**Kick-off: orange-peel waste grab for bunker cranes**

Operators of waste incinerators need an electro-hydraulic orange-peel grab to feed their hoppers from the bunker. We expect to build 40 a year. It is a mid-priced product: buyers compare offers, but a standing crane costs them more than the grab does.

**Work.** It takes 7 m³ of mixed refuse, 6.3 t at 0.9 t/m³, every 90 seconds. Closing takes no more than 25 seconds. Every tip pushes with at least 15 kN throughout its travel. The heap is lumpy, so one tip striking something hard must not leave the others in the air. The welded structure should last a million cycles.

**Crane.** It lifts 12.5 t, grab and load together. It gives us two loops of 16 mm rope, four falls in all, with the loops 360 mm apart. A 32 mm trailing cable brings 400 V three-phase at 35 A, enough for 18.5 kW, with 24 V control cores. Contactors and controls stay on the crane.

**Room.** Open, the grab stays inside a 4.8 m circle. Closed, it measures no more than 5.2 m from its lowest point to the top of whatever carries the ropes.

**Surroundings.** The bunker is wet, dusty and up to 40 °C. Oil stays below 80 °C. Electrical parts are IP56 or better. The grab will lie on slopes of 25° and must still run there. If power fails, the load stays held. Greasing and cylinder changes happen on site.

**Making it.** We are a heavy fabricator with our own cutting, forming, welding, machining and painting, and regular suppliers of castings, forgings, heat treatment, plating, hydraulics and electrics.

The designer's answer:

**What the heap and the crane ask**

The payload is 6,300 kg, so each of n tines carries 6,300/n. The crane leaves 6.2 t for grab, oil and suspension. I set a budget of 3.7 t dry.

The 18.5 kW limit fixes how much oil can move. A 40 cm³ pump at 1,470 rpm gives about 56 l/min after losses. At 180 bar that is 56 × 180 / 600 = 16.8 kW. Tip force, closing time and number of tines all share this flow.

**Six tines, each with its own cylinder**

A 100 mm bore at 180 bar pushes 7,854 mm² × 18 MPa = 141 kN. Six cylinders of 400 mm stroke hold 18.8 l, so closing takes 20 s. Eight would hold 25.1 l and take 27 s, which misses the 25 s limit. Four tines of the same width would leave gaps of about 840 mm when closed, measured where the points begin. Six leave about 300 mm there.

One central cylinder with links would need the thrust of all six, and so a 245 mm bore. It would take the middle of the body from the power unit and force all tips to move together. With separate cylinders on one shared line, a tine that strikes something stops and the oil goes to the others.

**A tine that swings 75°**

The hinges lie on a radius of 625 mm. The rod pin is 331 mm from its hinge and the tip 1,722 mm. The cylinder's lever arm is 226 mm open, 331 mm at its best and 283 mm closed. The tip force is therefore 141 × 226 / 1,722 = 18.5 kN at the open end, the lowest, and 27 kN at the highest. I take 28 kN as the load case for the tooth.

For carrying, I put a tine's whole share, 10.3 kN, at the tip and square to its lever. With the smallest cylinder arm that asks 10.3 × 1,722 / 226 = 79 kN, against 125 kN at 160 bar.

The back is 12 mm S355, laser cut as a tapered blank and rolled through 130° to an outer radius of 560 mm. It is 810 mm wide where the point is welded on. With an even taper up to there, the closed tines would leave gaps of about 1 m at the sides. The blank therefore has side wings, which add up to 380 mm to each edge. They make it 1,350 mm wide in the bend and leave no gap over 430 mm from the closed grab's widest level down. Refuse a metre deep presses on them with 9 kPa; over their 0.6 m reach from the spine that bends the plate to about 68 MPa. A cast tine would be one steel throughout. A fabricated one can have S355 where it is welded and bent, and 450 HB wear plate at the point and tooth.

A box spine stiffens the inside. At the crown it is about 270 mm deep with the shell. Counting 250 mm of shell width, its section modulus is about 620 cm³, so even the full hinge moment of 47 kN m gives 76 MPa.

**Hinges that live in dirt**

Each tine turns on two case-hardened bushes, 70 mm in bore and 60 mm long, on a fixed hardened pin. At 180 bar, cylinder and tip force together cannot exceed 168 kN, which is 168,000 / (2 × 60 × 70) = 20 MPa. Six grease grooves lie 60° apart, closer than the tine swings, so the grease is wiped over the whole loaded side. Dirt seals and bronze thrust washers close the ends, with 1 mm of end play between the cheeks.

When the grab opens or lands, the tine's ribs meet a 60 mm square bar. The piston is then still 5 mm clear of its base, so the blow goes into the body.

**A body of twelve cheeks round a tank**

Each cylinder stands in a bay between two 20 mm cheeks, 200 mm apart. The cheeks join a rolled drum, a floor and a head flange. Below its lid the drum is the oil tank; above the drum the bays are open to the power unit. Between top pin and hinge each cheek carries half the thrust, 71 kN, past its window.

The top pin's bosses reach inward from the cheeks and would bend them. A 30 mm brace therefore spans each bay, leaning 20°, nearly in line with the cylinder, and takes the thrust into both cheeks and the head flange.

The plates are laser or plasma cut, which at 40 grabs a year needs no tooling. Pin seats are line bored after welding, because welding moves them.

**Oil, heat and a tilted tank**

A fixed pump would push its full flow over a relief valve whenever the closed tines press on the load, turning 16.8 kW into heat. I use a variable pump that swings to no flow at 180 bar. Relief valves at 220 bar open only under a blow. Pilot-operated check valves hold the tines when power stops.

At 180 bar the pump asks 40 × 18 / 2π = 115 N m before losses, against the motor's 120 N m. With losses it goes slightly over for the moment before the pump swings back.

The strainer sits under the pump in the middle of the tank, its top 241 mm below the oil. At 25° its high edge still has (241 − 80 tan 25°) cos 25° = 185 mm of oil over it.

Motor, pump, valves, filter and pipes are all built on one lid. Two drilled distributors above the motor feed twelve hoses to the cylinders.

**Hanging so that it can lie crooked**

Bolting the sheave block straight to the body would save about 0.7 m of height, but a grab lying on a slope would drag the ropes sideways. Two short 16 mm chains from a rocking spreader let it lie on a slope. Each carries about 52 kN.

The block has one sheave per rope loop, 360 mm apart, with a pitch diameter of 456 mm, or 28.5 times the rope. Each turns on two sealed ball bearings on a fixed 70 mm axle. The spreader pin carries the whole grab, so it is held by a flag at one end and by a washer and split pin at the other.

**Cable and hoses**

The trailing cable is clamped on a mast above its plug, so the clamp takes the pull. From the socket one cable runs to an IP66 terminal box beside the motor. Most leads to coils and switches run through clips on the four posts that carry the distributors.

**Building and servicing**

1. Weld, bore and paint the body and tines.
2. Build the power unit on its lid and tighten its pipe unions on the bench.
3. Lower the 824 mm lid through the 840 mm head flange onto its gasket.
4. Pin the cylinders and tines, then connect the hoses and fit the covers.
5. Bolt on the top plate with twelve M16 and hang the grab.

On site, the cylinder eyes are greased from outside the bay with the grab parked open.

**Check against the brief**

- **7 m³:** to be tested. Taken as a round bowl, the closed tines enclose about 7 m³.
- **6.3 t payload:** met, 79 kN needed of 125 kN.
- **12.5 t crane:** met by estimate. The pieces come to about 4.52 t dry, over my 3.7 t budget; with 0.16 t of oil and the load the ropes carry 11.0 t. The first grab must be weighed.
- **Closing in 25 s:** met by calculation, 20 s.
- **A load every 90 s:** met by calculation on the grab's side. Opening takes 11.4 l, or 12 s at full flow, which leaves 58 s for the crane.
- **15 kN at every tip:** met, 18.5 kN at the worst place.
- **Lumpy heap:** met by the shared oil line.
- **4.8 m circle:** met, 4.28 m over the tines' corners.
- **5.2 m height:** met, 4.62 m closed.
- **Ropes and supply:** met, with two sheaves for 16 mm rope and an 18.5 kW motor.
- **Running at 25°:** met for the pump's suction, with 185 mm of oil over the strainer; the whole grab is to be tested on a slope.
- **Load held without power:** met by the check valves when the supply fails, missed when a hose bursts: they sit before the hoses, so the tines would still open. Before release, each barrel must get its own check valve at the closing port, with a relief against blows, which costs more valves and pilot lines. Still to be worked out are the way of the pilot lines along the swinging barrels, where each relief lets its oil go while the shared line is shut, and the room beside the power unit. The model lacks these valves.
- **IP56:** met; the motor is IP56 and the rest is higher.
- **Oil below 80 °C:** to be tested. I estimate 110 kJ a cycle, or 1.2 kW, and a 30 K rise without a cooler.
- **A million cycles:** to be tested. The welds at the top pins' bosses take the full thrust in every cycle. Their stress range, and that of the spine's welds, must first be worked out and compared with what such welds bear for a million cycles; where it is too high, the plates or welds must grow before release.
- **Site service:** met for greasing, with nipples that face out of the bays; cylinder changes stay open until their trestle is drawn and its strength worked out. With the tines fully open, the rod pins lie behind the cheeks. They can be drawn only with the tines at least 14° shut. Off its stop, a tine hangs on the very cylinder that is coming out, and loosening that cylinder's hoses drains the lines that hold the other five. So a trestle goes with each grab and keeps its hinges 1.4 m above the floor, where all six tines can stand on their tips 20° shut: open tips lie 34° below the hinges, and 1,722 × sin 54° = 1,393 mm. It is a ring 800 mm across on four upright legs of 80 mm square tube, with a foot frame 1.2 m square. It stands 1,490 mm high, because the tank floor that it carries lies 90 mm above the hinges. The grab is set on it open and stays on the crane's ropes, and the tines are closed in short steps until all six tips stand. The model shows the grab hanging and lacks the trestle.
- **Mid price:** not costed. Steel, bought parts and shop hours have to be priced and set against competing offers.

Also still unsolved are the open gaps between the closed tines. Even with the side wings they measure up to 430 mm in the lower half, and over 0.9 m higher up, where the shells lean in over the load: loose waste will fall through. How much may fall must be asked of the operators. The filling test has to show whether the wings are wide enough; if not, they must be widened, and the crane has 1.5 t left for that.

design.py (build123d, millimetres) builds the pieces and their assembly, and ends with product, the parts list, where each made piece names the folder of its shop programs. Its other words: bodies: what moves as one, the first standing still; joins: how the copies of a body hold; joints: a tree, each at 0 in the pose drawn; stops: copies that meet at the end of a range; loops: pins that close a linkage; cables: drawn only; order: each copy with the way it comes from, and how far; show: about six seconds of the product at work; stands: false if it is held, hung or bolted down; mounted: what a wall, door or bench holds; digs: goes into the ground; carries: the load of its use; yearly: how many are made in a year; spec: the ratings, loads, sizes and flows of such a product; drives: what moves each axis; tools: tool points with their payload. Part 1 of 4:

FILE: design.py
"""Six-tine electro-hydraulic waste grab, 7 m3 and 6.3 t, hanging open from its sheave block."""
from math import acos, atan2, cos, degrees, hypot, radians, sin, sqrt, tan

from build123d import *


# ---------------------------------------------------------------- sizes
# Heights are above the plane of the tine hinges; a bay's plates are drawn as (radius, height).
TINES = 6
SECTOR = 360 / TINES
HINGE_R = 625
LEAD_IN = 1
HOOP_SEAM = 90  # the butt welds of rolled tubes lie at the back
ROOT_GAP = 1  # of a butt weld
WELD_PLAY, SLOT_PLAY, COARSE_PLAY = 0.4, 1, 2  # of a spigot in a cut hole, of a plate in a slot, and beside a plasma-cut edge
LOCK_WASHERS = {12: (19.5, 13, 2.5), 16: (25.4, 17, 3.4)}  # DIN 25201-4 pairs: outside, bore, thickness
CLEAR = {6: 6.6, 8: 9, 10: 11, 12: 13.5, 16: 17.5, 20: 22}
COARSE = {6: 1, 8: 1.25, 10: 1.5, 12: 1.75, 16: 2, 20: 2.5}
G14, G12, G34 = (13.157, 1.337), (20.955, 1.814), (26.441, 1.814)  # ISO 228 G1/4, G1/2, G3/4
SUCTION = (41.91, 2.309)  # ISO 228 G1 1/4
M8F, M16F = (8, 1), (16, 1.5)  # DIN 71412 grease nipple; ISO 9974-1 port, whose stud seals on the milled face

# Tine, drawn about its hinge
SHELL_T = 12
BACK_CENTRE, BACK_R = (915, 45), 560
ROOT_SLOPE, WRAP = 38, 130
ROOT_W, TINE_W, TIP_R = 176, 810, 35
WING_W = 380  # what the shell's side wings add to each edge in the middle of the bend
NECK = 215  # from the hinge to where the shell starts to widen
SEAM_FLAT, POINT_L = 24, 965
TOOTH_L, TOOTH_T, TOOTH_LAND = 160, 40, 12  # as deep as the spine that butts on it
SPINE_W, SPINE_T, SPINE_WALL = 150, 10, 8
BELLY_W, BELLY_R, BELLY_RUN, BELLY_SLOPE, BELLY_WRAP = 170, 380, 765, 28, 109
BELLY_LAP, ROOT_LAND = 10, 25
GUSSET_T, GUSSET_W, GUSSET_H, GUSSET_NOSE, GUSSET_AT = 12, 280, 170, 15, 30
RIB_T, RIB_PEAK, RIB_R, RIB_HEEL, RIB_TOE, RIB_NOSE = 20, (62, 378), 100, (-55, 25), 112, 10
ROD_PIN = (150, 295)
BOSS_D, BOSS_L = 130, 191
BUSH_D, BUSH_L, BUSH_PRESS, DIRT_SEAL_W, SEAL_PRESS = 85, 60, 0.06, 8, 0.3
BUSH_BORE = 70.1  # closes by 0.05 as it is pressed in
GROOVES, GROOVE_W, GROOVE_DEPTH, RING_GROOVE_D = 6, 6, 1.5, 74  # grease grooves in a bush, closer together than the tine swings
WASHER_D, WASHER_T, WASHER_PLAY = 100, 8, 1  # faced to give a tine its end play of 1
WASHER_SEAT, WASHER_BOND, WASHER_LEAD = 4, 0.1, 3  # bonded into the boss; its rim leads the tine in between the cheeks
STOP_W, STOP_AT = 60, 190  # the square bar that the open tine's ribs lie on, and how far up their heel

# Pins and their flags
HINGE_PIN_D, EYE_PIN_D, PIN_PLAY = 70, 50, 0.06  # f7 in H7
PIN_STEP, PIN_PROUD, PIN_CHAMFER = 10, 5, 3
PIN_OVER = {"hinge": 6, "top": 6, "rod": 6, "spreader": 30}
PIN_WASHER, PIN_SPLIT_D = (66, 50.5, 8), 10  # ISO 8738 and ISO 1234: a second hold on the pin that carries the grab
SOFT_END = 32  # left unhardened under the flag's weld
NIPPLE_WELL, GREASE_D, CROSS_D = 16, 11.8, 6
FLAG_T = 10
FLAGS = {HINGE_PIN_D: (110, 100, 16), EYE_PIN_D: (80, 75, 12)}  # ring, reach, bolt
ROD_FLAG_TURN, TOP_FLAG_TURN, HINGE_FLAG_TURN = 15, -90, 180
EYE_BOSS_D, EYE_BOSS_SPIGOT, EYE_GAP, EYE_LEAD = 90, 80, 52, 5
BRACE_T, BRACE_SNIPE, BRACE_LEAN = 30, 12, 20  # spans a bay in line with the cylinder, and takes its thrust from both top bosses
ARCH_D, ARCH_AT = 70, 58  # the brace's opening over the cylinder's eye
RECESS_D, RECESS_L = 51, {"top": 30, "rod": 20}  # frees a pin beside the eye, so that it bears under the brace or the rib and does not tilt its boss
CROSS_TURN = {"hinge": 0, "spreader": 90}  # from the flag: grease holes lie across the load
SPREADER_BUSH_D, SPREADER_BUSH_BORE = 60, 50.1

# Cylinder 100/63 x 400, drawn along z from its top pin, retracted
BORE, ROD_D, STROKE, CYLINDER_L, LEAN = 100, 63, 400, 880, 16
EYE_R, EYE_T, EYE_NECK, EYE_L, NECK_BEVEL = 58, 40, 60, 75, 18  # the neck is bevelled from both sides and welded right through
EYE_FLAT, EYE_TAP = 56.5, 9  # seat of the eye's grease nipple
BALL_OD, BALL_SPHERE, BALL_OUTER_W, BALL_INNER_W, BALL_COLLAR = 75, 66, 28, 50, 57  # ISO 12240-1 series W
CLIP_GROOVE_D, CLIP_GROOVE_W, CLIP_T, CLIP_BORE = 78, 2.65, 2.5, 67  # DIN 472 75 x 2.5
BARREL_D, BASE_T, BASE_SPIGOT, WELD_PREP = 120, 25, 10, 5
END_PLAY = 5  # between piston and base when the tine lies on its stop
PORT_ROOM, PISTON_L, PISTON_D, PISTON_NOSE_D = 30, 70, 99.5, 75
GLAND_IN, GLAND_OUT, GLAND_NOSE_D, GLAND_PLAY, GLAND_BORE = 70, 25, 85, 0.1, 63.5
GLAND_THREAD, GLAND_THREAD_L, THREAD_RELIEF, SEAL_RAMP = (105, 2), 35, 6, 8
ROD_THREAD, ROD_SEAT_D, ROD_SEAT_L, ROD_SHORT = (48, 2), 50, 45, 3
GUIDE_W, GUIDE_T, PISTON_LAND = 15, 1.5, 5
PISTON_SEAL_D, PISTON_SEAL_W, ROD_SEAL_D, ROD_SEAL_W, SCRAPER_D, SCRAPER_W = 85, 8, 75, 10, 71, 5
SCRAPER_MOUTH, SCRAPER_LAND, SCRAPER_LIP = 68.5, 2, 4  # ISO 6195 type A housing: the lip stands out of the gland
CORD, CORD_DEPTH, CORD_W, LIP_SQUEEZE = 3, 2.4, 4, 0.15
BACKUP_W, BACKUP_CUT = 1.4, 0.2  # shuts the gap on the air side of the gland's O-ring; its scarf cut is drawn square
HOOK_D, HOOK_DEPTH, LOCK_SCREW, GLAND_SCREW = 10, 8, 8, 6
PORT_BOSS_D, PORT_BOSS_H, PORT_BORE, PORT_D = 36, 28, 10, 12
PORT_SPIGOT, PORT_HOLE, SPIGOT_L = 16, 16.5, 4
BARREL_TOP = EYE_L + BASE_T
BASE_END = BARREL_TOP + BASE_SPIGOT
PISTON_TOP = BASE_END + END_PLAY
PISTON_END = PISTON_TOP + PORT_ROOM + PISTON_L
GLAND_TOP = PISTON_END + STROKE
BARREL_END = GLAND_TOP + PORT_ROOM + GLAND_IN
GLAND_END = BARREL_END + GLAND_OUT
ROD_TOP, ROD_END = PISTON_TOP + ROD_SHORT, CYLINDER_L - EYE_L
CAP_PORT, ROD_PORT = PISTON_TOP + 20, GLAND_TOP + PORT_ROOM / 2
PISTON_GUIDES = (PISTON_END - PISTON_L + PISTON_LAND, PISTON_END - PISTON_LAND - GUIDE_W)
PISTON_SEAL_AT = PISTON_END - (PISTON_L + PISTON_SEAL_W) / 2
SCRAPER_AT, ROD_SEALS, ROD_GUIDES = GLAND_END - SCRAPER_LAND - SCRAPER_W, (GLAND_END - 28, GLAND_END - 44), (GLAND_END - 68, GLAND_END - 95)
GLAND_CORD_AT, ROD_CORD_AT, GLAND_SCREW_AT = GLAND_TOP + PORT_ROOM + 10, PISTON_END - 20, BARREL_END - GLAND_THREAD_L / 2

# Body
DRUM_R, DRUM_T, DRUM_TOP = 430, 10, 815  # below the lid it is the oil tank
FLOOR_Z, FLOOR_T, FLOOR_BAY, FLOOR_HORN, FLOOR_WAIST, HORN_W = 90, 20, 470, 590, 500, 20
BAY_W, CHEEK_T = 200, 20
HEAD_Z, HEAD_T, HEAD_R = 1285, 20, 575
COVER_TOP, COVER_FOOT = (700, 1030), (860, 585)
CHEEK_CROWN, CHEEK_LOBE, CHEEK_HEEL, LOBE_R = 565, (735, -120), (560, -120), 110
WINDOW = [(550, 865, 40), (655, 865, 50), (760, 560, 80), (700, 265, 80), (550, 265, 70)]
STAY_T, STAY_R = 15, 490
SEAT_T, SEAT_R, SEAT_TAP = 30, 345, 19
GASKET_BORE, GASKET_CORD, SPACER_R, SPACER_T = 715, 16, (376, 410), 12  # squeezed by 4, which takes up the welded seat's flatness
WEEP_W, WEEP_H, WEEP_CORNER = 120, 80, 15  # lets water and dirt off the lid, one in each bay
LID_Z, LID_T, LID_R, LID_BOLT_R, LID_BOLTS, LID_TAP = 540, 30, 412, 390, 12, 19  # its threads are blind
TAP_RUNOUT = 3.5
SIGHT_Z, SIGHT_BOSS_D, SIGHT_BOSS_H, SIGHT_SPIGOT, SIGHT_BORE = 400, 55, 28, 30, 16
DRAIN_AT, DRAIN_SINK = (0, -300), 3  # the plug lies sunk in the floor, out of the load's reach
COVER_W, COVER_L, COVER_T, COVER_BEND, LIP_W, LIP_H, COVER_SCREW_PITCH, COVER_TAP = 250, 440, 6, 8, 190, 32, 360, 20
GUARD_R, GUARD_TUBE, GUARD_WALL = 840, 42.4, 3.2  # DN32 pipe
ARM_W, ARM_H, ARM_WALL, ARM_CORNER, ARM_START, CAP_T, ARM_HOLE = 100, 60, 4, 8, 450, 6, 20
TOP_R, TOP_T, TOP_BOLT_R, TOP_BOLTS = 585, 25, 510, 12
BEAM_T, BEAM_H, BEAM_END, LUG_H, LUG_HOLE = 40, 130, 60, 70, 28.5
CROSS_X, CROSS_T, CROSS_L, CROSS_NOSE = 255, 15, 280, 15
SOCKET_AT, SHELF_L, SHELF_W, SHELF_T, SOCKET_HOLE, SOCKET_PITCH, PLUG_H = (-115, 690), 130, 130, 12, 72, 85, 270
TRAILING_D, RELIEF_Z, RELIEF_SIZE, RELIEF_PITCH, RELIEF_COVER_T = 32, 430, (85, 30, 30), 60, 8  # DIN 3015-2 clamp: takes the cable's pull off the plug
MAST_T, MAST_W, MAST_LEG, MAST_KNEE, MAST_HEAD = 20, 90, 20, 330, (120, 60)
CHEEK_IN = sqrt(DRUM_R**2 - (BAY_W / 2) ** 2)
BAY_OUT = BAY_W / 2 + CHEEK_T
GUARD_Z = HEAD_Z - ARM_H / 2
ARM_END, ARM_SLOT_AT = GUARD_R + GUARD_TUBE / 2, sqrt(GUARD_R**2 - (ARM_W / 2) ** 2)
TOP_Z = HEAD_Z + HEAD_T + TOP_T
SEAT_TOP = LID_Z - LID_T - SPACER_T
WEEP_Z, WEEP_TURN = SEAT_TOP + WEEP_H / 2, WEEP_W / (2 * DRUM_R - DRUM_T)
MAST_Y = SOCKET_AT[1] + SHELF_W / 2

# Power unit, drawn from the lid's top face
MOTOR_FLANGE, MOTOR_BOLT_R, MOTOR_SPIGOT, MOTOR_SHAFT_D, MOTOR_SHAFT_L = 350, 150, 250, 48, 110  # IEC 180 B5
FLANGE_T, MOTOR_D, MOTOR_L, MOTOR_BOX_TURN, MOTOR_GLAND = 15, 356, 560, 180, (220, 0, 270)
BELL_L, BELL_D = 204, 258
PUMP_PILOT, PUMP_BOLT_PITCH, PUMP_SHAFT_D, PUMP_SHAFT_L = 101.6, 146, 25.4, 60  # SAE B
PUMP_W, PUMP_DEPTH, PUMP_L, PUMP_FLANGE_T, PUMP_PORT_AT, PUMP_TURN = 110, 130, 180, 14, 140, -90
STRAINER_D, STRAINER_H = 160, 47  # under the pump, in the middle of the floor, where the oil stays deep at any tilt
HUB_D, HUB_L, JAW_L, HUB_PRESS = 95, 50, 26, 0.04
VALVE_Y, BLOCK_W, BLOCK_FRONT, BLOCK_BACK, BLOCK_H, BLOCK_CORD, GAUGE_Y, FEED_X = -245, 140, -135, 60, 110, 56, -95, 42
VALVE_PORTS = {"P": (0, 16.7), "A": (-10.3, 1.6), "B": (10.3, 1.6), "T": (23.8, -9.5)}  # ISO 4401-05, seen on the block; the oil returns by its second tank port, T1
VALVE_SCREWS, VALVE_TAP, VALVE_PORT_D, GALLERY_D = (54, 46), 14, 10, 14.5  # ISO 4401-05
GALLERY_Z = {"P": 45, "A": 45, "B": 70, "T": 80}
BLOCK_SCREWS = [(x, y) for x in (-52, 52) for y in (46, -55)]
BLOCK_SCREW_SINK, PORT_DEPTH, PORT_DRILL, STUD_L, PRESSURE_HOLE = 26, 18, 24, 14, 48
SANDWICH_H, VALVE_H, VALVE_GRIP, COIL_X = 50, 85, 30, 100
PIPE_D, PIPE_WALL, PIPE_BEND, PIPE_KNEE, PIPE_JOG = 20, 2.5, 50, -215, 130
UNION_H, UNION_DEPTH, UNION_BORE, UNION_REACH = 45, 20, 15, 40  # ISO 8434-1 20S; the long one has its hexagons below the lid
DIVIDER_AF, DIVIDER_T, DIVIDER_BOLT_R, DIVIDER_SUMP = 160, 50, 55, 10
POST_D, POST_R, POST_H, POST_TAP, POST_TURNS = 30, 215, 680, 24, (30, 150, 210, 330)
CARRIER_T, CARRIER_W, HOOK_HOLE, HOOK_R = 20, 50, 22, 150  # the power unit is hoisted by the carrier's four holes
CLIP_Z, CLIP_W, CLIP_WALL, CLIP_EYE, CLIP_REACH = 170, 12, 1.5, 19, 26.5
STAND_Y, STAND_W, STAND_HEAD, STAND_H, STAND_T = 188, 220, (300, 220), 480, 10
BOX_Z, BOX_SIZE, BOX_SCREWS, BOX_WALL, BOX_FLOOR, BOX_LID_T, BOX_TAP = 370, (240, 230, 110), (270, 150), 4, 16, 5, 14
STRIP_SIZE, STRIP_FOOT, TERMINALS, FOOT_T, TILT_Z, TILT_SCREWS = (156, 50, 54), 8, 19, 6, 100, 70
SUPPLY_D, MOTOR_CABLE_D, EARTH_D, LEAD_D, GLAND_H, GLAND_Z = 28, 24, 7, 8, 22, 55
EARTH_R, EARTH_STUD_L, STUD_COLLAR, LUG_T, LUG_REACH, LUG_BARREL = 460, 18, 3, 2, 20, 30
BOX_GLANDS = {"supply": (0, 1, SUPPLY_D), "earth": (-60, 1, EARTH_D), "motor": (75, -1, MOTOR_CABLE_D),  # across, up or down, cable
              **{name: (26 * k, -1, LEAD_D) for k, name in enumerate(("close", "level", "tilt", "pressure", "open"), -3)}}
FILTER_ON, BREATHER_ON, DIPSTICK_ON, LEVEL_ON = (295, 15), (300, 210), (320, 150), (215, 345)  # radius and angle on the lid
FILTER_D, FILTER_FLANGE, FILTER_CORD, FILTER_SCREWS, FILTER_EARS, FILTER_INLET_Z = 78, 112, 94, 132, 45, 45
BREATHER_RISE = 260  # it breathes and is filled above the drum's rim
HOSE_D, HOSE_BORE, MAIN_HOSE_D, HOSE_END_L, ELBOW_RISE, ELBOW_LEG, HOSE_PASS = 19, 8, 28, 60, 28, 70, 44
GALLERY_L, GAUGE_L = VALVE_PORTS["A"][1] + 1 - BLOCK_FRONT, BLOCK_W / 2 - VALVE_PORTS["A"][0]
PUMP_Z, PIPE_SEAT = FLANGE_T - BELL_L, UNION_H - UNION_DEPTH
DIVIDER_Z = {"A": POST_H + CARRIER_T + DIVIDER_T / 2, "B": POST_H - DIVIDER_T / 2}  # A closes the tines, B opens them

# Chains, spreader and sheave block
CHAIN_X = 330
SHACKLE_BAR, SHACKLE_PIN, SHACKLE_JAW, SHACKLE_REACH, SHACKLE_EYE = 25, 28, 43, 109, 56
SHACKLE_HEX, SHACKLE_NUT_H = 41, 22
SPLIT_PIN_D, SPLIT_PIN_LEG, SPLIT_PIN_SPREAD = 6.3, 15, 35  # ISO 1234
MASTER, LINK, LINKS = (22, 110, 64), (16, 48, 24), 5  # bar, inside length, inside width; EN 818-2 chain
SPREADER_DROP, SPREADER_END_R, SPREADER_HUMP, SPREADER_BELLY = 30, 50, (110, 75), (90, -95)
ROCK, SWAY = 15.1, 36  # degrees to each side: until the spreader meets a block plate, and an end link the lifting beam
HANGER_T, HANGER_GAP, HANGER_W, HANGER_TOP, HANGER_BOTTOM = 20, 42, 240, 220, 60
PLATE_GAP, PLATE_T, PLATE_FOOT, PLATE_EAR, AXLE_RISE = 144, 20, (110, -410), (145, 365), 510
WEB_L, WEB_T, WEB_Z, MIDDLE_SLEEVE_D = 260, 12, 150, 130
TIE_AT, TIE_D, TIE_WALL = (105, 330), 40, 8
AXLE_D, AXLE_PLAY, AXLE_SCREW_R, AXLE_TAP, END_PLATE_D, END_PLATE_T, SLEEVE_D = 70, 0.01, 20, 24, 82, 10, 85
BEARING_D, BEARING_W, BEARING_PRESS = 125, 24, 0.04  # 6214; seats are held to 0.02
SHEAVE_X, ROPE_D, ROPE_TOP = 180, 16, 4100
SHEAVE_D, SHEAVE_PITCH = 490, 456  # sized to the lathe's swing
HUB_W, SHEAVE_HUB_D, SHEAVE_SHOULDER, SHEAVE_WEB, RIM_W, RIM_IN, GROOVE_R, GROOVE_OPEN = 70, 170, 114, 18, 46, 410, 8.5, 45
SHEAVE_DRAFT = 0.15  # slope of the cast hub and rim
HOOD_R, HOOD_T, HOOD_PLAY, SLOT_W, SLOT_FROM, SLOT_TO = 320, 5, 2, 66, 2, 56
KEEPER_D, KEEPER_GAP, KEEPER_TURNS = 20, 4, (200, 270, 340)  # hold a slack rope in its groove
SHACKLE_OUT = SHACKLE_JAW / 2 + SHACKLE_BAR + 0.5
SPLIT_PIN_AT = -SHACKLE_OUT - SHACKLE_NUT_H - SPLIT_PIN_D / 2 - 1
LUG_Z = TOP_Z + LUG_H
SPREADER_Z = LUG_Z + 2 * SHACKLE_REACH + 2 * MASTER[1] + LINKS * LINK[1] + SPREADER_DROP
AXLE_Z = SPREADER_Z + AXLE_RISE
PLATE_OUT = PLATE_GAP / 2 + PLATE_T
HUB_OUT = SHEAVE_X + HUB_W / 2
HOOD_W = HUB_OUT + END_PLATE_T - PLATE_OUT - HOOD_PLAY
AXLE_L, SLEEVE_BORE = 2 * HUB_OUT - 2, AXLE_D + WELD_PLAY
SHEAVE_WEB_SECTION = [(SHEAVE_HUB_D / 2 + SHEAVE_DRAFT * (HUB_W - SHEAVE_WEB) / 2, SHEAVE_WEB / 2, 10), (RIM_IN / 2 - SHEAVE_DRAFT * (RIM_W - SHEAVE_WEB) / 2, SHEAVE_WEB / 2, 8), (RIM_IN / 2, RIM_W / 2)]
SLEEVES = {"middle": PLATE_GAP, "side": HUB_OUT - HUB_W - PLATE_OUT, "bearing": HUB_W - 2 * BEARING_W}


def polar(r, angle, about=(0, 0)):
    return about[0] + r * cos(radians(angle)), about[1] + r * sin(radians(angle))


# Worked out from the sizes
ROOT_NORMAL, POINT_SLOPE = ROOT_SLOPE + 90, ROOT_SLOPE - WRAP
ROOT_RUN = BACK_CENTRE[0] * cos(radians(ROOT_SLOPE)) + BACK_CENTRE[1] * sin(radians(ROOT_SLOPE))
ROOT_RISE = BACK_R + BACK_CENTRE[0] * cos(radians(ROOT_NORMAL)) + BACK_CENTRE[1] * sin(radians(ROOT_NORMAL))
SHELL_START = sqrt((BOSS_D / 2) ** 2 - (ROOT_RISE - SHELL_T) ** 2)
SHELL_ARC = radians(WRAP) * (BACK_R - SHELL_T / 2)
SHELL_FLARE = (TINE_W - ROOT_W) / 2 / (ROOT_RUN - NECK + SHELL_ARC + SEAM_FLAT)
SEAM = polar(SEAM_FLAT, POINT_SLOPE, polar(BACK_R - SHELL_T, POINT_SLOPE + 90, BACK_CENTRE))
SPINE_END = polar(POINT_L - TOOTH_L, POINT_SLOPE, SEAM)
TIP = polar(POINT_L, POINT_SLOPE, SEAM)
HINGE_Z = -TIP[1] + SHELL_T * sin(radians(-90 - POINT_SLOPE))  # the open tips touch the floor
BELLY_END_SLOPE = BELLY_SLOPE - BELLY_WRAP
BELLY_CENTRE = polar(BOSS_D / 2 + BELLY_R + SPINE_T, BELLY_SLOPE - 90, polar(BELLY_RUN, BELLY_SLOPE))
BELLY_KNEE = polar(BELLY_R + SPINE_T, BELLY_END_SLOPE + 90, BELLY_CENTRE)
BELLY_TAIL = ((SPINE_END[0] - BELLY_KNEE[0]) * cos(radians(POINT_SLOPE)) + (SPINE_END[1] - BELLY_KNEE[1]) * sin(radians(POINT_SLOPE))) / cos(radians(BELLY_END_SLOPE - POINT_SLOPE))
FLANGE_TAIL = BELLY_TAIL - SPINE_T * tan(radians(BELLY_END_SLOPE - POINT_SLOPE))  # its outer edge meets the tooth
HEEL_SLOPE = degrees(atan2(RIB_PEAK[1] - RIB_HEEL[1], RIB_PEAK[0] - RIB_HEEL[0]))
ROD_PIN_AT = (HINGE_R + ROD_PIN[0], ROD_PIN[1])
TOP_PIN = polar(CYLINDER_L, 90 + LEAN, ROD_PIN_AT)
LEVER, SPAN = hypot(*ROD_PIN), hypot(TOP_PIN[0] - HINGE_R, TOP_PIN[1])
CLOSE = degrees(acos((LEVER**2 + SPAN**2 - (CYLINDER_L + STROKE) ** 2) / (2 * LEVER * SPAN)) - acos((LEVER**2 + SPAN**2 - CYLINDER_L**2) / (2 * LEVER * SPAN)))  # the tine's swing
COVER_SLOPE = degrees(atan2(COVER_FOOT[1] - COVER_TOP[1], COVER_FOOT[0] - COVER_TOP[0]))
COVER_MID = ((COVER_TOP[0] + COVER_FOOT[0]) / 2, (COVER_TOP[1] + COVER_FOOT[1]) / 2)
COVER_SCREWS = [polar(way * COVER_SCREW_PITCH / 2, COVER_SLOPE, COVER_MID) for way in (-1, 1)]
FLAG_HOLES = {"hinge": polar(FLAGS[HINGE_PIN_D][1], HINGE_FLAG_TURN, (HINGE_R, 0)), "top": polar(FLAGS[EYE_PIN_D][1], TOP_FLAG_TURN, TOP_PIN),
              "rod": polar(FLAGS[EYE_PIN_D][1], ROD_FLAG_TURN, ROD_PIN), "spreader": (0, FLAGS[EYE_PIN_D][1])}
PIN_D = {"hinge": HINGE_PIN_D, "top": EYE_PIN_D, "rod": EYE_PIN_D, "spreader": EYE_PIN_D}
PIN_GRIP = {"hinge": 2 * BAY_OUT, "top": 2 * BAY_OUT, "rod": SPINE_W, "spreader": HANGER_GAP + 2 * HANGER_T}
PIN_SPLIT_AT = -PIN_GRIP["spreader"] - PIN_WASHER[2] - PIN_SPLIT_D / 2 - WELD_PLAY
LID_HOLES = [polar(LID_BOLT_R, (k + 0.5) * 360 / LID_BOLTS) for k in range(LID_BOLTS)]
TOP_HOLES = [polar(TOP_BOLT_R, k * 360 / TOP_BOLTS) for k in range(TOP_BOLTS)]
MOTOR_HOLES = [polar(MOTOR_BOLT_R, 45 + 90 * k) for k in range(4)]
AXLE_HOLES = [polar(AXLE_SCREW_R, 90 + 120 * k) for k in range(3)]
FILTER_AT = polar(*FILTER_ON)
FILTER_HOLES = [polar(way * FILTER_SCREWS / 2, FILTER_EARS, FILTER_AT) for way in (-1, 1)]
LID_THREADS = {16: MOTOR_HOLES, 10: [(x, VALVE_Y + y) for x, y in BLOCK_SCREWS], 8: FILTER_HOLES}
LID_PORTS = [(polar(*BREATHER_ON), G34), (polar(*DIPSTICK_ON), G12), (polar(*LEVEL_ON), G12)]
FEEDS = {"A": (FEED_X, VALVE_Y + GAUGE_Y), "B": (-FEED_X, VALVE_Y + GAUGE_Y)}
INLET_Y = VALVE_Y + VALVE_PORTS["P"][1]
PIPES = {"P": [(0, -PUMP_DEPTH / 2 - PIPE_SEAT, PUMP_Z - PUMP_PORT_AT), (0, INLET_Y, PUMP_Z - PUMP_PORT_AT), (0, INLET_Y, -UNION_REACH - PIPE_SEAT)],  # their corners
         **{line: [(*FEEDS[line], BLOCK_H + PIPE_SEAT), (*FEEDS[line], z - PIPE_JOG), (0, PIPE_KNEE, z), (0, -DIVIDER_AF / 2 - PIPE_SEAT, z)] for line, z in DIVIDER_Z.items()}}
DIVIDER_HOLES, POST_HOLES = [polar(DIVIDER_BOLT_R, 90 + 120 * k) for k in range(3)], [polar(POST_R, turn) for turn in POST_TURNS]
PAIR = (1, -1)


def grid(pitch_x, pitch_y, about=(0, 0)):
    return [(about[0] + i * pitch_x / 2, about[1] + j * pitch_y / 2) for i in PAIR for j in PAIR]


BOX_LID_HOLES, STRIP_HOLES = grid(BOX_SIZE[0] - 20, BOX_SIZE[1] - 20), [(side * (STRIP_SIZE[0] / 2 + 8), 0) for side in PAIR]
RELIEF_HOLES = [(SOCKET_AT[0] + side * RELIEF_PITCH / 2, RELIEF_Z) for side in PAIR]
STAND_HOLES = grid(*BOX_SCREWS, (0, BOX_Z)) + [(way * TILT_SCREWS / 2, TILT_Z) for way in PAIR]

# ---------------------------------------------------------------- features
CUT = Mode.SUBTRACT
UP = (Align.CENTER, Align.CENTER, Align.MIN)


def disc(d, z0, z1, mode=Mode.ADD):
    """A round step between two heights."""
    with Locations((0, 0, min(z0, z1))):
        Cylinder(d / 2, abs(z1 - z0), align=UP, mode=mode)


def taper(d0, d1, z0, z1, mode=Mode.ADD):
    with Locations((0, 0, z0)):
        Cone(d0 / 2, d1 / 2, z1 - z0, align=UP, mode=mode)


def slab(length, width, z0, z1, at=(0, 0), mode=Mode.ADD):
    with Locations((*at, z0)):
        Box(length, width, z1 - z0, align=UP, mode=mode)


def holes(d, places, z0, z1):
    with Locations(*places):
        disc(d, z0, z1, CUT)


def drilled(d, depth):
    """A blind hole below z = 0, with the drill's point."""
    disc(d, -depth, 0, CUT)
    taper(0, d, -depth - 0.3 * d, -depth, CUT)


def blind_threads(d, places, top, depth):
    holes(d, places, top - depth, top)
    holes(round(d - COARSE[d] + 0.01, 1), places, top - depth - TAP_RUNOUT, top)


def hexagon(across, z0, z1, mode=Mode.ADD):
    with BuildSketch(Plane.XY.offset(z0)) as section:
        RegularPolygon(across / 2, 6, major_radius=False)
    extrude(section.sketch, z1 - z0, mode=mode)


def groove(inner, outer, z, width):
    """Cuts a ring-shaped groove that starts at z."""
    with BuildSketch(Plane.XY.offset(z)) as section:
        Circle(outer / 2)
        Circle(inner / 2, mode=CUT)
    extrude(section.sketch, width, mode=CUT)


def rims(part, d, *heights):
    """The round edges of diameter d at these heights."""
    return [e for e in part.edges().filter_by(GeomType.CIRCLE) if abs(2 * e.radius - d) < 1e-4 and any(abs(e.arc_center.Z - z) < 1e-4 for z in heights)]


def outline(*corners):
    """A closed outline through corners (x, y), or (x, y, radius) where it is rounded."""
    with BuildSketch() as sketch:
        with BuildLine():
            Polyline(*[c[:2] for c in corners], close=True)
        make_face()
        for x, y, radius in (c for c in corners if len(c) == 3):
            fillet(sketch.vertices().sort_by_distance((x, y, 0))[0], radius)
    face = sketch.face()
    return face if face.normal_at().Z > 0 else -face


def both_sides(*corners):
    """The corners of an outline's right half, and their mirror images."""
    return [*corners, *[(-c[0], *c[1:]) for c in reversed(corners)]]


def drop(r0, r1, length):
    """The outline round a circle r0 at the origin and a circle r1 further along x."""
    turn = degrees(acos((r0 - r1) / length))
    with BuildSketch() as sketch:
        with BuildLine():
            big = CenterArc((0, 0), r0, turn, 360 - 2 * turn)
            small = CenterArc((length, 0), r1, -turn, 2 * turn)
            Line(big @ 1, small @ 0)
            Line(small @ 1, big @ 0)
        make_face()
    return sketch.face()


def rolled(centre, radius, thickness, slope, wrap, lead, tail):
    """The side view of a plate that rises at slope, is rolled through wrap about centre, and runs out straight."""
    with BuildSketch() as sketch:
        with BuildLine():
            ends = []
            for r in (radius, radius + thickness):
                arc = CenterArc(centre, r, slope + 90, -wrap)
                ends.append((PolarLine(arc @ 0, lead, slope + 180) @ 1, PolarLine(arc @ 1, tail, slope - wrap) @ 1))
            for inner, outer in zip(*ends):
                Line(inner, outer)
        make_face()
    return sketch.face()


def ring(outer, inner, width, edge=0):
    """A plain ring on z = 0."""
    with BuildPart() as part:
        disc(outer, 0, width)
        disc(inner, 0, width, CUT)
        if edge:
            chamfer(part.edges().filter_by(GeomType.CIRCLE), edge)
    return part.part


# ---------------------------------------------------------------- tine
def make_tine_shell():
    with BuildPart() as part:
        extrude(rolled(BACK_CENTRE, BACK_R - SHELL_T, SHELL_T, ROOT_SLOPE, WRAP, ROOT_RUN - SHELL_START, SEAM_FLAT), TINE_W / 2 + WING_W, both=True)
        # The blank widens evenly from the neck to the seam, with a wing on each side of the arc: trim the root, the arc and the flat beyond it
        middle, arc_from = BACK_R - SHELL_T / 2, ROOT_W / 2 + SHELL_FLARE * (ROOT_RUN - NECK)
        arc_to = arc_from + SHELL_FLARE * SHELL_ARC
        root = outline((0, ROOT_W / 2), (NECK, ROOT_W / 2), (ROOT_RUN, arc_from), (ROOT_RUN, TINE_W), (0, TINE_W))
        flat = outline((0, arc_to), (2 * SEAM_FLAT, arc_to + 2 * SHELL_FLARE * SEAM_FLAT), (2 * SEAM_FLAT, TINE_W), (0, TINE_W))
        for side in PAIR:
            for trim, start, slope in ((root, polar(ROOT_RISE, ROOT_NORMAL), ROOT_SLOPE), (flat, polar(middle, POINT_SLOPE + 90, BACK_CENTRE), POINT_SLOPE)):
                extrude(Plane(start, (*polar(1, slope), 0), (*polar(side, slope - 90), 0)) * trim, 2 * SHELL_T, both=True, mode=CUT)
            stations = []
            for k in range(14):
                turn, edge = ROOT_NORMAL - WRAP * k / 13, arc_from + (arc_to - arc_from) * k / 13 + WING_W * sin(radians(180 * k / 13)) ** 2
                across = Plane(polar(middle, turn, BACK_CENTRE), (*polar(1, turn), 0), (*polar(side, turn - 90), 0))
                stations.append(across * outline((-SHELL_T, edge), (SHELL_T, edge), (SHELL_T, TINE_W), (-SHELL_T, TINE_W)))
            loft(stations, mode=CUT)
    return part.part


def point_outline(start, inset):
    """The pointed end from start to the tip, less inset along its edges."""
    run = POINT_L - TIP_R
    half = atan2(TINE_W / 2, run) - atan2(TIP_R, sqrt(run**2 + (TINE_W / 2) ** 2 - TIP_R**2))
    apex = run + (TIP_R - inset) / sin(half)
    return outline((start, -(apex - start) * tan(half)), (apex, 0, TIP_R - inset), (start, (apex - start) * tan(half)))


def make_tine_point():
    with BuildPart() as part:
        extrude(point_outline(0, 0), SHELL_T)
    return part.part


def make_tooth():
    with BuildPart() as part:
        extrude(point_outline(POINT_L - TOOTH_L, TOOTH_LAND), TOOTH_T)
    return part.part


def make_spine_side():
    with BuildPart() as part:
        with BuildSketch():
            with BuildLine():
                back = CenterArc(BACK_CENTRE, BACK_R - SHELL_T, ROOT_NORMAL, -WRAP)
                belly = CenterArc(BELLY_CENTRE, BELLY_R + SPINE_T, BELLY_SLOPE + 90, -BELLY_WRAP)
                Polyline(back @ 1, SPINE_END, polar(BELLY_TAIL, BELLY_END_SLOPE, BELLY_KNEE), belly @ 1)
                heel = polar(ROOT_LAND, BELLY_SLOPE)
                Polyline(belly @ 0, polar(BOSS_D / 2, BELLY_SLOPE - 90, heel), heel, polar(ROOT_RISE - SHELL_T, ROOT_NORMAL), back @ 0)
            make_face()
            Circle(BOSS_D / 2, mode=CUT)
        extrude(amount=SPINE_WALL, dir=(0, 0, 1))
    return part.part


def make_spine_flange():
    with BuildPart() as part:
        extrude(rolled(BELLY_CENTRE, BELLY_R, SPINE_T, BELLY_SLOPE, BELLY_WRAP, BELLY_RUN + BELLY_LAP, FLANGE_TAIL), BELLY_W / 2, both=True)
    return part.part


def make_gusset():
    with BuildPart() as part:
        extrude(outline((0, 0), (GUSSET_W, 0), (GUSSET_W, GUSSET_NOSE), (GUSSET_NOSE, GUSSET_H), (0, GUSSET_H)), GUSSET_T)
    return part.part


def make_lever_rib():
    with BuildPart() as part:
        with BuildSketch():
            foot = polar(ROOT_RISE, ROOT_NORMAL)
            add(outline(RIB_HEEL, foot, polar(BACK_R, ROOT_NORMAL, BACK_CENTRE), polar(BACK_R, RIB_TOE, BACK_CENTRE), polar(BACK_R + RIB_NOSE, RIB_TOE, BACK_CENTRE), (*RIB_PEAK, RIB_R)))
            with Locations(BACK_CENTRE):
                Circle(BACK_R, mode=CUT)
            Circle(BOSS_D / 2, mode=CUT)
        extrude(amount=RIB_T, dir=(0, 0, 1))
        holes(EYE_BOSS_SPIGOT + WELD_PLAY, [ROD_PIN], 0, RIB_T)
        holes(FLAGS[EYE_PIN_D][2], [FLAG_HOLES["rod"]], 0, RIB_T)
    return part.part


def make_hinge_boss():
    with BuildPart() as part:
        disc(BOSS_D, 0, BOSS_L)
        disc(BUSH_D, 0, BOSS_L, CUT)
        disc(WASHER_D, 0, WASHER_SEAT, CUT)
        disc(WASHER_D, BOSS_L - WASHER_SEAT, BOSS_L, CUT)
        chamfer(rims(part, BOSS_D, 0, BOSS_L) + rims(part, BUSH_D, WASHER_SEAT, BOSS_L - WASHER_SEAT), LEAD_IN)
        chamfer(rims(part, WASHER_D, 0, BOSS_L), LEAD_IN / 2)
    return part.part


def groove_star():
    """Corners of the profile that leaves a bush its lengthwise grease grooves."""
    crest, sunk = BUSH_BORE / 2 + GROOVE_DEPTH, 2 * GROOVE_DEPTH
    tooth = [(crest - sunk, -GROOVE_W / 2 - GROOVE_DEPTH), (crest, GROOVE_DEPTH - GROOVE_W / 2)]
    tooth += [(r, -across) for r, across in reversed(tooth)]
    return [polar(across, 360 / GROOVES * k + 90, polar(r, 360 / GROOVES * k)) for k in range(GROOVES) for r, across in tooth]


def make_hinge_bush():
    """Grease runs from the middle of the boss along the grooves, and out past the seal's lip to the thrust washer."""
    with BuildPart() as part:
        add(ring(BUSH_D + BUSH_PRESS, BUSH_BORE, BUSH_L, LEAD_IN))
        disc(RING_GROOVE_D, (BUSH_L - GROOVE_W) / 2, (BUSH_L + GROOVE_W) / 2, CUT)
        extrude(outline(*groove_star()), BUSH_L, mode=CUT)
    return part.part


def make_thrust_washer():
    """It runs on the cheek with its face at z = 0."""
    with BuildPart() as part:
        add(ring(WASHER_D - WASHER_BOND, HINGE_PIN_D + WASHER_PLAY, WASHER_T))
        chamfer(rims(part, WASHER_D - WASHER_BOND, 0), WASHER_LEAD)
        chamfer(rims(part, WASHER_D - WASHER_BOND, WASHER_T) + rims(part, HINGE_PIN_D + WASHER_PLAY, 0, WASHER_T), LEAD_IN / 2)
    return part.part


def eye_boss(kind):
    """Welded through a plate, flush outside; it reaches in to the cylinder's eye."""
    length = (PIN_GRIP[kind] - EYE_GAP) / 2
    with BuildPart() as part:
        disc(EYE_BOSS_SPIGOT, 0, CHEEK_T)
        disc(EYE_BOSS_D, CHEEK_T, length)
        disc(EYE_PIN_D, 0, length, CUT)
        with Locations((0, 0, length)):
            drilled(RECESS_D, RECESS_L[kind])
        chamfer(rims(part, EYE_PIN_D, 0) + rims(part, RECESS_D, length) + rims(part, EYE_BOSS_SPIGOT, 0), LEAD_IN)
        chamfer(rims(part, EYE_BOSS_D, length), EYE_LEAD)
    return part.part


def make_rod_boss():
    return eye_boss("rod")


def make_top_boss():
    return eye_boss("top")


def make_boss_brace():
    """x runs across the bay, y away from the top pin. It leans, so its square top edge leaves a groove under the head flange for the weld."""
    half, low = BAY_W / 2, EYE_BOSS_D / 2
    high = (HEAD_Z - TOP_PIN[1] - BRACE_T / 2 * sin(radians(BRACE_LEAN))) / cos(radians(BRACE_LEAN))
    with BuildPart() as part:
        extrude(outline(*both_sides((half - BRACE_SNIPE, low), (half, low + BRACE_SNIPE), (half, high - BRACE_SNIPE), (half - BRACE_SNIPE, high))), BRACE_T)
        holes(ARCH_D, [(0, ARCH_AT)], 0, BRACE_T)
    return part.part


def make_stop_bar():
    """Its face at y = 0 takes the tine's ribs when the grab opens or lands."""
    with BuildPart() as part:
        slab(STOP_W, STOP_W, -BAY_W / 2, BAY_W / 2, (0, STOP_W / 2))
    return part.part


# ---------------------------------------------------------------- pins
def pin(kind):
    """Its shoulder lies on z = 0, under the flag. Where a bush runs on it, grease goes from a sunk nipple to the middle of the joint."""
    d, grip, top = PIN_D[kind], PIN_GRIP[kind], FLAG_T + PIN_PROUD
    with BuildPart() as part:
        disc(d - PIN_PLAY, -grip - PIN_OVER[kind], 0)
        disc(d - PIN_STEP, 0, top)
        chamfer(rims(part, d - PIN_PLAY, -grip - PIN_OVER[kind]), PIN_CHAMFER)
        chamfer(rims(part, d - PIN_STEP, top), LEAD_IN)
        if kind in CROSS_TURN:
            disc(well_d(d), top - NIPPLE_WELL, top, CUT)
            disc(G14[0], top - NIPPLE_WELL - STUD_L, top, CUT)
            disc(GREASE_D, -grip / 2 - CROSS_D, top, CUT)
            with Locations(Pos(0, 0, -grip / 2) * Rot(0, 0, CROSS_TURN[kind])):
                Cylinder(CROSS_D / 2, d, rotation=(0, 90, 0), mode=CUT)
        if kind == "spreader":
            with Locations((0, 0, PIN_SPLIT_AT)):
                Cylinder(PIN_SPLIT_D / 2, d, rotation=(90, 0, 0), mode=CUT)
    return part.part


def well_d(d):
    return d - PIN_STEP - 12


def make_hinge_pin():
    return pin("hinge")


def make_top_pin():
    return pin("top")


def make_rod_pin():
    return pin("rod")


def make_spreader_pin():
    return pin("spreader")


def flag(d):
    across, reach, bolt = FLAGS[d]
    with BuildPart() as part:
        extrude(drop(across / 2, 1.5 * bolt, reach), FLAG_T, dir=(0, 0, 1))
        disc(d - PIN_STEP + WELD_PLAY, 0, FLAG_T, CUT)
        holes(CLEAR[bolt], [(reach, 0)], 0, FLAG_T)
    return part.part


def make_hinge_flag():
    return flag(HINGE_PIN_D)


def make_pin_flag():
    return flag(EYE_PIN_D)


# ---------------------------------------------------------------- cylinder
EYE_NIPPLE = Pos(-EYE_FLAT, 0) * Rot(0, -90, 0)  # feeds the groove in the bearing's outer ring, and looks out of the bay


def eye_outline():
    with BuildSketch() as sketch:
        Circle(EYE_R)
        flank = degrees(atan2(-EYE_L, EYE_NECK / 2) + acos(EYE_R / hypot(EYE_L, EYE_NECK / 2)))
        add(outline(*both_sides((EYE_NECK / 2, -EYE_L), polar(EYE_R, flank))))
        with Locations((-EYE_FLAT - EYE_R, 0)):
            Rectangle(2 * EYE_R, EYE_R, mode=CUT)
    return sketch.face()


def make_cylinder_eye():
    with BuildPart() as part:
        extrude(eye_outline(), EYE_T / 2, both=True)
        for side in PAIR:
            extrude(Plane.YZ * outline((-EYE_L, side * (EYE_T / 2 - NECK_BEVEL)), (-EYE_L, side * EYE_T / 2), (NECK_BEVEL - EYE_L, side * EYE_T / 2)), EYE_R, both=True, mode=CUT)
        disc(BALL_OD - BEARING_PRESS, -EYE_T / 2, EYE_T / 2, CUT)
        chamfer(rims(part, BALL_OD - BEARING_PRESS, -EYE_T / 2, EYE_T / 2), LEAD_IN / 2)
        for side in PAIR:
            disc(CLIP_GROOVE_D, side * BALL_OUTER_W / 2, side * (BALL_OUTER_W / 2 + CLIP_GROOVE_W), CUT)
        with Locations(EYE_NIPPLE):
            disc(M8F[0], -EYE_TAP, 0, CUT)
            disc(M8F[0] - M8F[1], -EYE_FLAT, 0, CUT)
    return part.part


def make_cylinder_base():
    with BuildPart() as part:
        disc(BARREL_D, EYE_L, BARREL_TOP)
        disc(BORE - GLAND_PLAY, BARREL_TOP, BASE_END)
        chamfer(rims(part, BARREL_D, EYE_L, BARREL_TOP), WELD_PREP)
        chamfer(rims(part, BORE - GLAND_PLAY, BASE_END), LEAD_IN)
    return part.part


def make_barrel():
    mouth = BARREL_END - GLAND_THREAD_L
    with BuildPart() as part:
        disc(BARREL_D, BARREL_TOP, BARREL_END)
        disc(BORE, BARREL_TOP, BARREL_END, CUT)
        disc(GLAND_THREAD[0], mouth, BARREL_END, CUT)
        taper(BORE, GLAND_THREAD[0], mouth - SEAL_RAMP, mouth, CUT)
        chamfer(rims(part, BARREL_D, BARREL_TOP), WELD_PREP)
        chamfer(rims(part, BARREL_D, BARREL_END) + rims(part, GLAND_THREAD[0], BARREL_END), LEAD_IN)
        with Locations(*[Pos(0, 0, z) * Rot(0, -90, 0) for z in (CAP_PORT, ROD_PORT)]):
            disc(PORT_HOLE, 0, BARREL_D, CUT)
        with Locations(Pos(0, 0, GLAND_SCREW_AT) * Rot(0, 90, 0)):
            disc(GLAND_SCREW, 0, BARREL_D, CUT)
    return part.part


def make_port_boss():
    with BuildPart() as part:
        disc(PORT_BOSS_D, 0, PORT_BOSS_H)
        chamfer(part.edges().filter_by(GeomType.CIRCLE), LEAD_IN)
        disc(PORT_SPIGOT, -SPIGOT_L, 0)
        disc(PORT_BORE, -SPIGOT_L, PORT_BOSS_H, CUT)
        disc(G12[0] - 2, PORT_BOSS_H - PORT_DRILL, PORT_BOSS_H, CUT)
        disc(G12[0], PORT_BOSS_H - PORT_DEPTH, PORT_BOSS_H, CUT)
    return part.part


def make_piston():
    face = PISTON_END - PISTON_L
    with BuildPart() as part:
        disc(PISTON_NOSE_D, PISTON_TOP, face)
        disc(PISTON_D, face, PISTON_END)
        disc(ROD_THREAD[0], PISTON_TOP, PISTON_END, CUT)
        disc(ROD_SEAT_D, PISTON_END - ROD_SEAT_L, PISTON_END, CUT)
        chamfer(rims(part, PISTON_NOSE_D, PISTON_TOP) + rims(part, PISTON_D, face, PISTON_END) + rims(part, ROD_SEAT_D, PISTON_END), LEAD_IN)
        for z in PISTON_GUIDES:
            groove(BORE - 2 * GUIDE_T, BORE, z, GUIDE_W)
        groove(PISTON_SEAL_D, BORE, PISTON_SEAL_AT, PISTON_SEAL_W)
        with Locations(Pos(0, 0, PISTON_TOP + PORT_ROOM / 2) * Rot(0, 90, 0)):
            disc(LOCK_SCREW, 0, PISTON_NOSE_D, CUT)
            disc(HOOK_D, HOOK_DEPTH - PISTON_NOSE_D / 2, -PISTON_NOSE_D, CUT)
    return part.part


def make_piston_rod():
    seat = PISTON_END - ROD_SEAT_L + 2
    with BuildPart() as part:
        disc(ROD_THREAD[0], ROD_TOP, seat)
        disc(ROD_SEAT_D - PIN_PLAY, seat, PISTON_END)
        disc(ROD_D, PISTON_END, ROD_END)
        chamfer(rims(part, ROD_THREAD[0], ROD_TOP) + rims(part, ROD_D, PISTON_END), 2 * LEAD_IN)
        groove(ROD_THREAD[0] - 3, ROD_SEAT_D, seat - THREAD_RELIEF, THREAD_RELIEF)
        groove(ROD_SEAT_D - 2 * CORD_DEPTH, ROD_SEAT_D, ROD_CORD_AT - CORD_W / 2, CORD_W)
        chamfer(rims(part, ROD_SEAT_D - PIN_PLAY, seat), LEAD_IN)
    return part.part


def make_gland():
    land, thread = GLAND_TOP + PORT_ROOM, BARREL_END - GLAND_THREAD_L + THREAD_RELIEF
    with BuildPart() as part:
        disc(GLAND_NOSE_D, GLAND_TOP, land)
        disc(BORE - GLAND_PLAY, land, thread)
        disc(GLAND_THREAD[0], thread, BARREL_END)
        disc(BARREL_D, BARREL_END, GLAND_END)
        disc(GLAND_BORE, GLAND_TOP, GLAND_END, CUT)
        chamfer(rims(part, GLAND_NOSE_D, GLAND_TOP) + rims(part, BORE - GLAND_PLAY, land) + rims(part, GLAND_THREAD[0], thread)
                + rims(part, BARREL_D, GLAND_END) + rims(part, GLAND_BORE, GLAND_TOP), LEAD_IN)
        groove(GLAND_THREAD[0] - 3, BARREL_D, BARREL_END - THREAD_RELIEF, THREAD_RELIEF)
        groove(BORE - 2 * CORD_DEPTH, BORE, GLAND_CORD_AT - CORD_W / 2, CORD_W + BACKUP_W)
        disc(SCRAPER_D, SCRAPER_AT, SCRAPER_AT + SCRAPER_W, CUT)
        disc(SCRAPER_MOUTH, SCRAPER_AT, GLAND_END, CUT)
        chamfer(rims(part, SCRAPER_MOUTH, GLAND_END), LEAD_IN / 2)
        for z in ROD_SEALS:
            disc(ROD_SEAL_D, z, z + ROD_SEAL_W, CUT)
        for z in ROD_GUIDES:
            disc(ROD_D + 2 * GUIDE_T, z, z + GUIDE_W, CUT)
        with Locations(*[Pos(0, 0, BARREL_END + GLAND_OUT / 2) * Rot(0, 0, 90 * k) * Rot(0, 90, 0) for k in range(4)]):
            disc(HOOK_D, BARREL_D / 2 - HOOK_DEPTH, BARREL_D, CUT)
    return part.part

# ---------------------------------------------------------------- body
def make_drum():
    with BuildPart() as part:
        disc(2 * DRUM_R, FLOOR_Z + FLOOR_T, DRUM_TOP)
        disc(2 * (DRUM_R - DRUM_T), FLOOR_Z, DRUM_TOP, CUT)
        slab(ROOT_GAP, DRUM_R, FLOOR_Z, DRUM_TOP, (0, DRUM_R), CUT)  # root gap of the seam, drawn without its weld
        with Locations(Pos(0, 0, SIGHT_Z) * Rot(90, 0, 0)):
            disc(SIGHT_SPIGOT + 2 * WELD_PLAY, 0, 2 * DRUM_R, CUT)
        for k in range(TINES):  # cut in the flat, so their sides point at the axis
            for r in (DRUM_R - 3 * DRUM_T, DRUM_R + DRUM_T):
                with BuildSketch(Plane((*polar(r, SECTOR * k), WEEP_Z), (*polar(1, SECTOR * k + 90), 0), (*polar(1, SECTOR * k), 0))):
                    RectangleRounded(2 * r * tan(WEEP_TURN), WEEP_H, WEEP_CORNER)
            loft(mode=CUT)
    return part.part


def in_bay(k, r, across):
    return polar(across, SECTOR * k + 90, polar(r, SECTOR * k))


def make_floor():
    inner, outer = BAY_W / 2 - SLOT_PLAY / 2, BAY_OUT + SLOT_PLAY / 2
    slot = [(FLOOR_BAY, inner), (CHEEK_IN, inner), (CHEEK_IN, outer), (FLOOR_HORN, outer), (FLOOR_HORN, outer + HORN_W)]
    with BuildPart() as part:
        with BuildSketch():
            with BuildLine():
                for k in range(TINES):
                    Polyline(*[in_bay(k, r, -t) for r, t in reversed(slot)], *[in_bay(k, r, t) for r, t in slot])
                    ThreePointArc(in_bay(k, *slot[-1]), polar(FLOOR_WAIST, SECTOR * (k + 0.5)), in_bay(k + 1, FLOOR_HORN, -slot[-1][1]))
            make_face()
        extrude(amount=FLOOR_T, dir=(0, 0, 1))
        holes(G34[0], [DRAIN_AT], 0, FLOOR_T)
    return part.part


def make_lid_seat():
    with BuildPart() as part:
        disc(2 * (DRUM_R - DRUM_T) - WELD_PLAY, 0, SEAT_T)  # the drum is drawn shut round it before its seam is welded
        disc(2 * SEAT_R, 0, SEAT_T, CUT)
        blind_threads(12, LID_HOLES, SEAT_T, SEAT_TAP)
    return part.part


def make_cheek():
    with BuildPart() as part:
        with BuildSketch():
            add(outline((CHEEK_IN, FLOOR_Z - CHEEK_T), (*CHEEK_HEEL, LOBE_R), (*CHEEK_LOBE, LOBE_R), COVER_FOOT, COVER_TOP, (CHEEK_CROWN, HEAD_Z), (CHEEK_IN, HEAD_Z)))
            add(outline(*WINDOW), mode=CUT)
        extrude(amount=CHEEK_T, dir=(0, 0, 1))
        holes(HINGE_PIN_D, [(HINGE_R, 0)], 0, CHEEK_T)
        chamfer(rims(part, HINGE_PIN_D, 0, CHEEK_T), LEAD_IN)
        holes(EYE_BOSS_SPIGOT + WELD_PLAY, [TOP_PIN], 0, CHEEK_T)
        holes(FLAGS[HINGE_PIN_D][2], [FLAG_HOLES["hinge"]], 0, CHEEK_T)
        holes(FLAGS[EYE_PIN_D][2], [FLAG_HOLES["top"]], 0, CHEEK_T)
        with Locations(*[Pos(*at, CHEEK_T / 2) * Rot(0, 0, COVER_SLOPE) * Rot(90, 0, 0) for at in COVER_SCREWS]):
            disc(8, -1, COVER_TAP, CUT)
            disc(6.8, -1, COVER_TAP + 4, CUT)
    return part.part


def make_stay():
    """Ties two neighbouring bays to the drum's rim; drawn between bays 0 and 1."""
    with BuildPart() as part:
        with BuildSketch():
            add(outline(in_bay(0, SEAT_R, BAY_OUT), in_bay(0, STAY_R, BAY_OUT), in_bay(1, STAY_R, -BAY_OUT), in_bay(1, SEAT_R, -BAY_OUT)))
            Circle(DRUM_R, mode=CUT)
        extrude(amount=STAY_T, dir=(0, 0, 1))
    return part.part


def make_head_flange():
    with BuildPart() as part:
        disc(2 * HEAD_R, 0, HEAD_T)
        disc(2 * (DRUM_R - DRUM_T), 0, HEAD_T, CUT)
        holes(16, TOP_HOLES, 0, HEAD_T)
    return part.part


def make_sight_boss():
    with BuildPart() as part:
        disc(SIGHT_SPIGOT, -DRUM_T, 0)
        disc(SIGHT_BOSS_D, 0, SIGHT_BOSS_H)
        chamfer(rims(part, SIGHT_SPIGOT, -DRUM_T) + rims(part, SIGHT_BOSS_D, SIGHT_BOSS_H), LEAD_IN)
        disc(SIGHT_BORE, -DRUM_T, SIGHT_BOSS_H, CUT)
        disc(G34[0] - 2, SIGHT_BOSS_H - PORT_DRILL, SIGHT_BOSS_H, CUT)
        disc(G34[0], SIGHT_BOSS_H - PORT_DEPTH, SIGHT_BOSS_H, CUT)
    return part.part


def make_guard_arm():
    with BuildPart() as part:
        with BuildSketch(Plane.YZ.offset(ARM_START)):
            RectangleRounded(ARM_W, ARM_H, ARM_CORNER)
            RectangleRounded(ARM_W - 2 * ARM_WALL, ARM_H - 2 * ARM_WALL, ARM_CORNER - ARM_WALL, mode=CUT)
        extrude(amount=ARM_END - ARM_START)
        with BuildSketch(Plane.XZ):
            SlotCenterPoint((ARM_END, 0), (ARM_SLOT_AT, 0), GUARD_TUBE + WELD_PLAY)
        extrude(amount=ARM_W, both=True, mode=CUT)
        holes(ARM_HOLE, [(TOP_BOLT_R, 0)], 0, ARM_H)  # lets the head flange's tap through
    return part.part


def make_arm_cap():
    with BuildPart() as part:
        with BuildSketch():
            RectangleRounded(ARM_W, ARM_H, ARM_CORNER)
        extrude(amount=CAP_T)
    return part.part


def hoop(radius, d, wall):
    """A tube rolled to a ring and butt welded; the root gap is drawn without its weld"""
    with BuildPart() as part:
        with BuildSketch(Plane.XZ.rotated((0, 0, HOOP_SEAM))):
            with Locations((radius, 0)):
                Circle(d / 2)
                Circle(d / 2 - wall, mode=CUT)
        revolve(axis=Axis.Z, revolution_arc=360 - degrees(ROOT_GAP / radius))
    return part.part


def make_guard_ring():
    return hoop(GUARD_R, GUARD_TUBE, GUARD_WALL)


def make_socket_shelf():
    with BuildPart() as part:
        extrude(outline((SHELF_L / 2, -SHELF_W / 2), (SHELF_L / 2, SHELF_W / 2), (-SHELF_L / 2, SHELF_W / 2, 20), (-SHELF_L / 2, -SHELF_W / 2, 20)), SHELF_T)
        disc(SOCKET_HOLE, 0, SHELF_T, CUT)
        holes(6, grid(SOCKET_PITCH, SOCKET_PITCH), 0, SHELF_T)
    return part.part


def make_cable_mast():
    """Straddles the rear guard arm, backs the socket's shelf and reaches over the plug; drawn from the arm's middle."""
    x, half, low, high = SOCKET_AT[0], (ARM_W + SLOT_PLAY) / 2, RELIEF_Z - MAST_HEAD[1] / 2, RELIEF_Z + MAST_HEAD[1] / 2
    heel, back, head = half + MAST_LEG, -ARM_W / 2 - 10, x - MAST_HEAD[0] / 2
    with BuildPart() as part:
        extrude(outline((half, -ARM_H / 2), (heel, -ARM_H / 2), (heel, ARM_H, 15), (back + MAST_W, 2 * ARM_H, 60), (back + MAST_W, MAST_KNEE + 30, 60), (back + 20, high, 30),
                        (head, high, 15), (head, low, 15), (x + 15, low, 20), (back, MAST_KNEE, 40), (back, ARM_H / 2, 20), (x - SHELF_L / 2, ARM_H / 2, 15),
                        (x - SHELF_L / 2, -ARM_H / 2), (-half, -ARM_H / 2), (-half, ARM_H / 2), (half, ARM_H / 2)), MAST_T)
        holes(10, RELIEF_HOLES, 0, MAST_T)
    return part.part


def make_cover():
    with BuildPart() as part:
        with BuildSketch():
            RectangleRounded(COVER_L, COVER_W, COVER_T)
        extrude(amount=COVER_T)
        with BuildSketch(Plane.XZ):
            with Locations((COVER_L / 2 + COVER_T, -COVER_BEND)):
                add(rolled((0, 0), COVER_BEND, COVER_T, 0, 90, COVER_T, LIP_H - COVER_BEND - COVER_T))
            mirror(about=Plane.YZ)
        extrude(amount=LIP_W / 2, both=True)
        holes(CLEAR[8], grid(COVER_SCREW_PITCH, BAY_W + CHEEK_T), 0, COVER_T)
    return part.part


def make_top_plate():
    with BuildPart() as part:
        disc(2 * TOP_R, 0, TOP_T)
        holes(CLEAR[16], TOP_HOLES, 0, TOP_T)
    return part.part


def make_lifting_beam():
    with BuildPart() as part:
        extrude(outline(*both_sides((CHAIN_X + BEAM_END, 0), (CHAIN_X + BEAM_END, BEAM_H, BEAM_END))), BEAM_T)
        holes(LUG_HOLE, [(side * CHAIN_X, LUG_H) for side in PAIR], 0, BEAM_T)
    return part.part


def make_cross_rib():
    with BuildPart() as part:
        extrude(outline((0, 0), (CROSS_L, 0), (CROSS_L, CROSS_NOSE), (2 * CROSS_NOSE, BEAM_H - 10), (0, BEAM_H - 10)), CROSS_T)
    return part.part
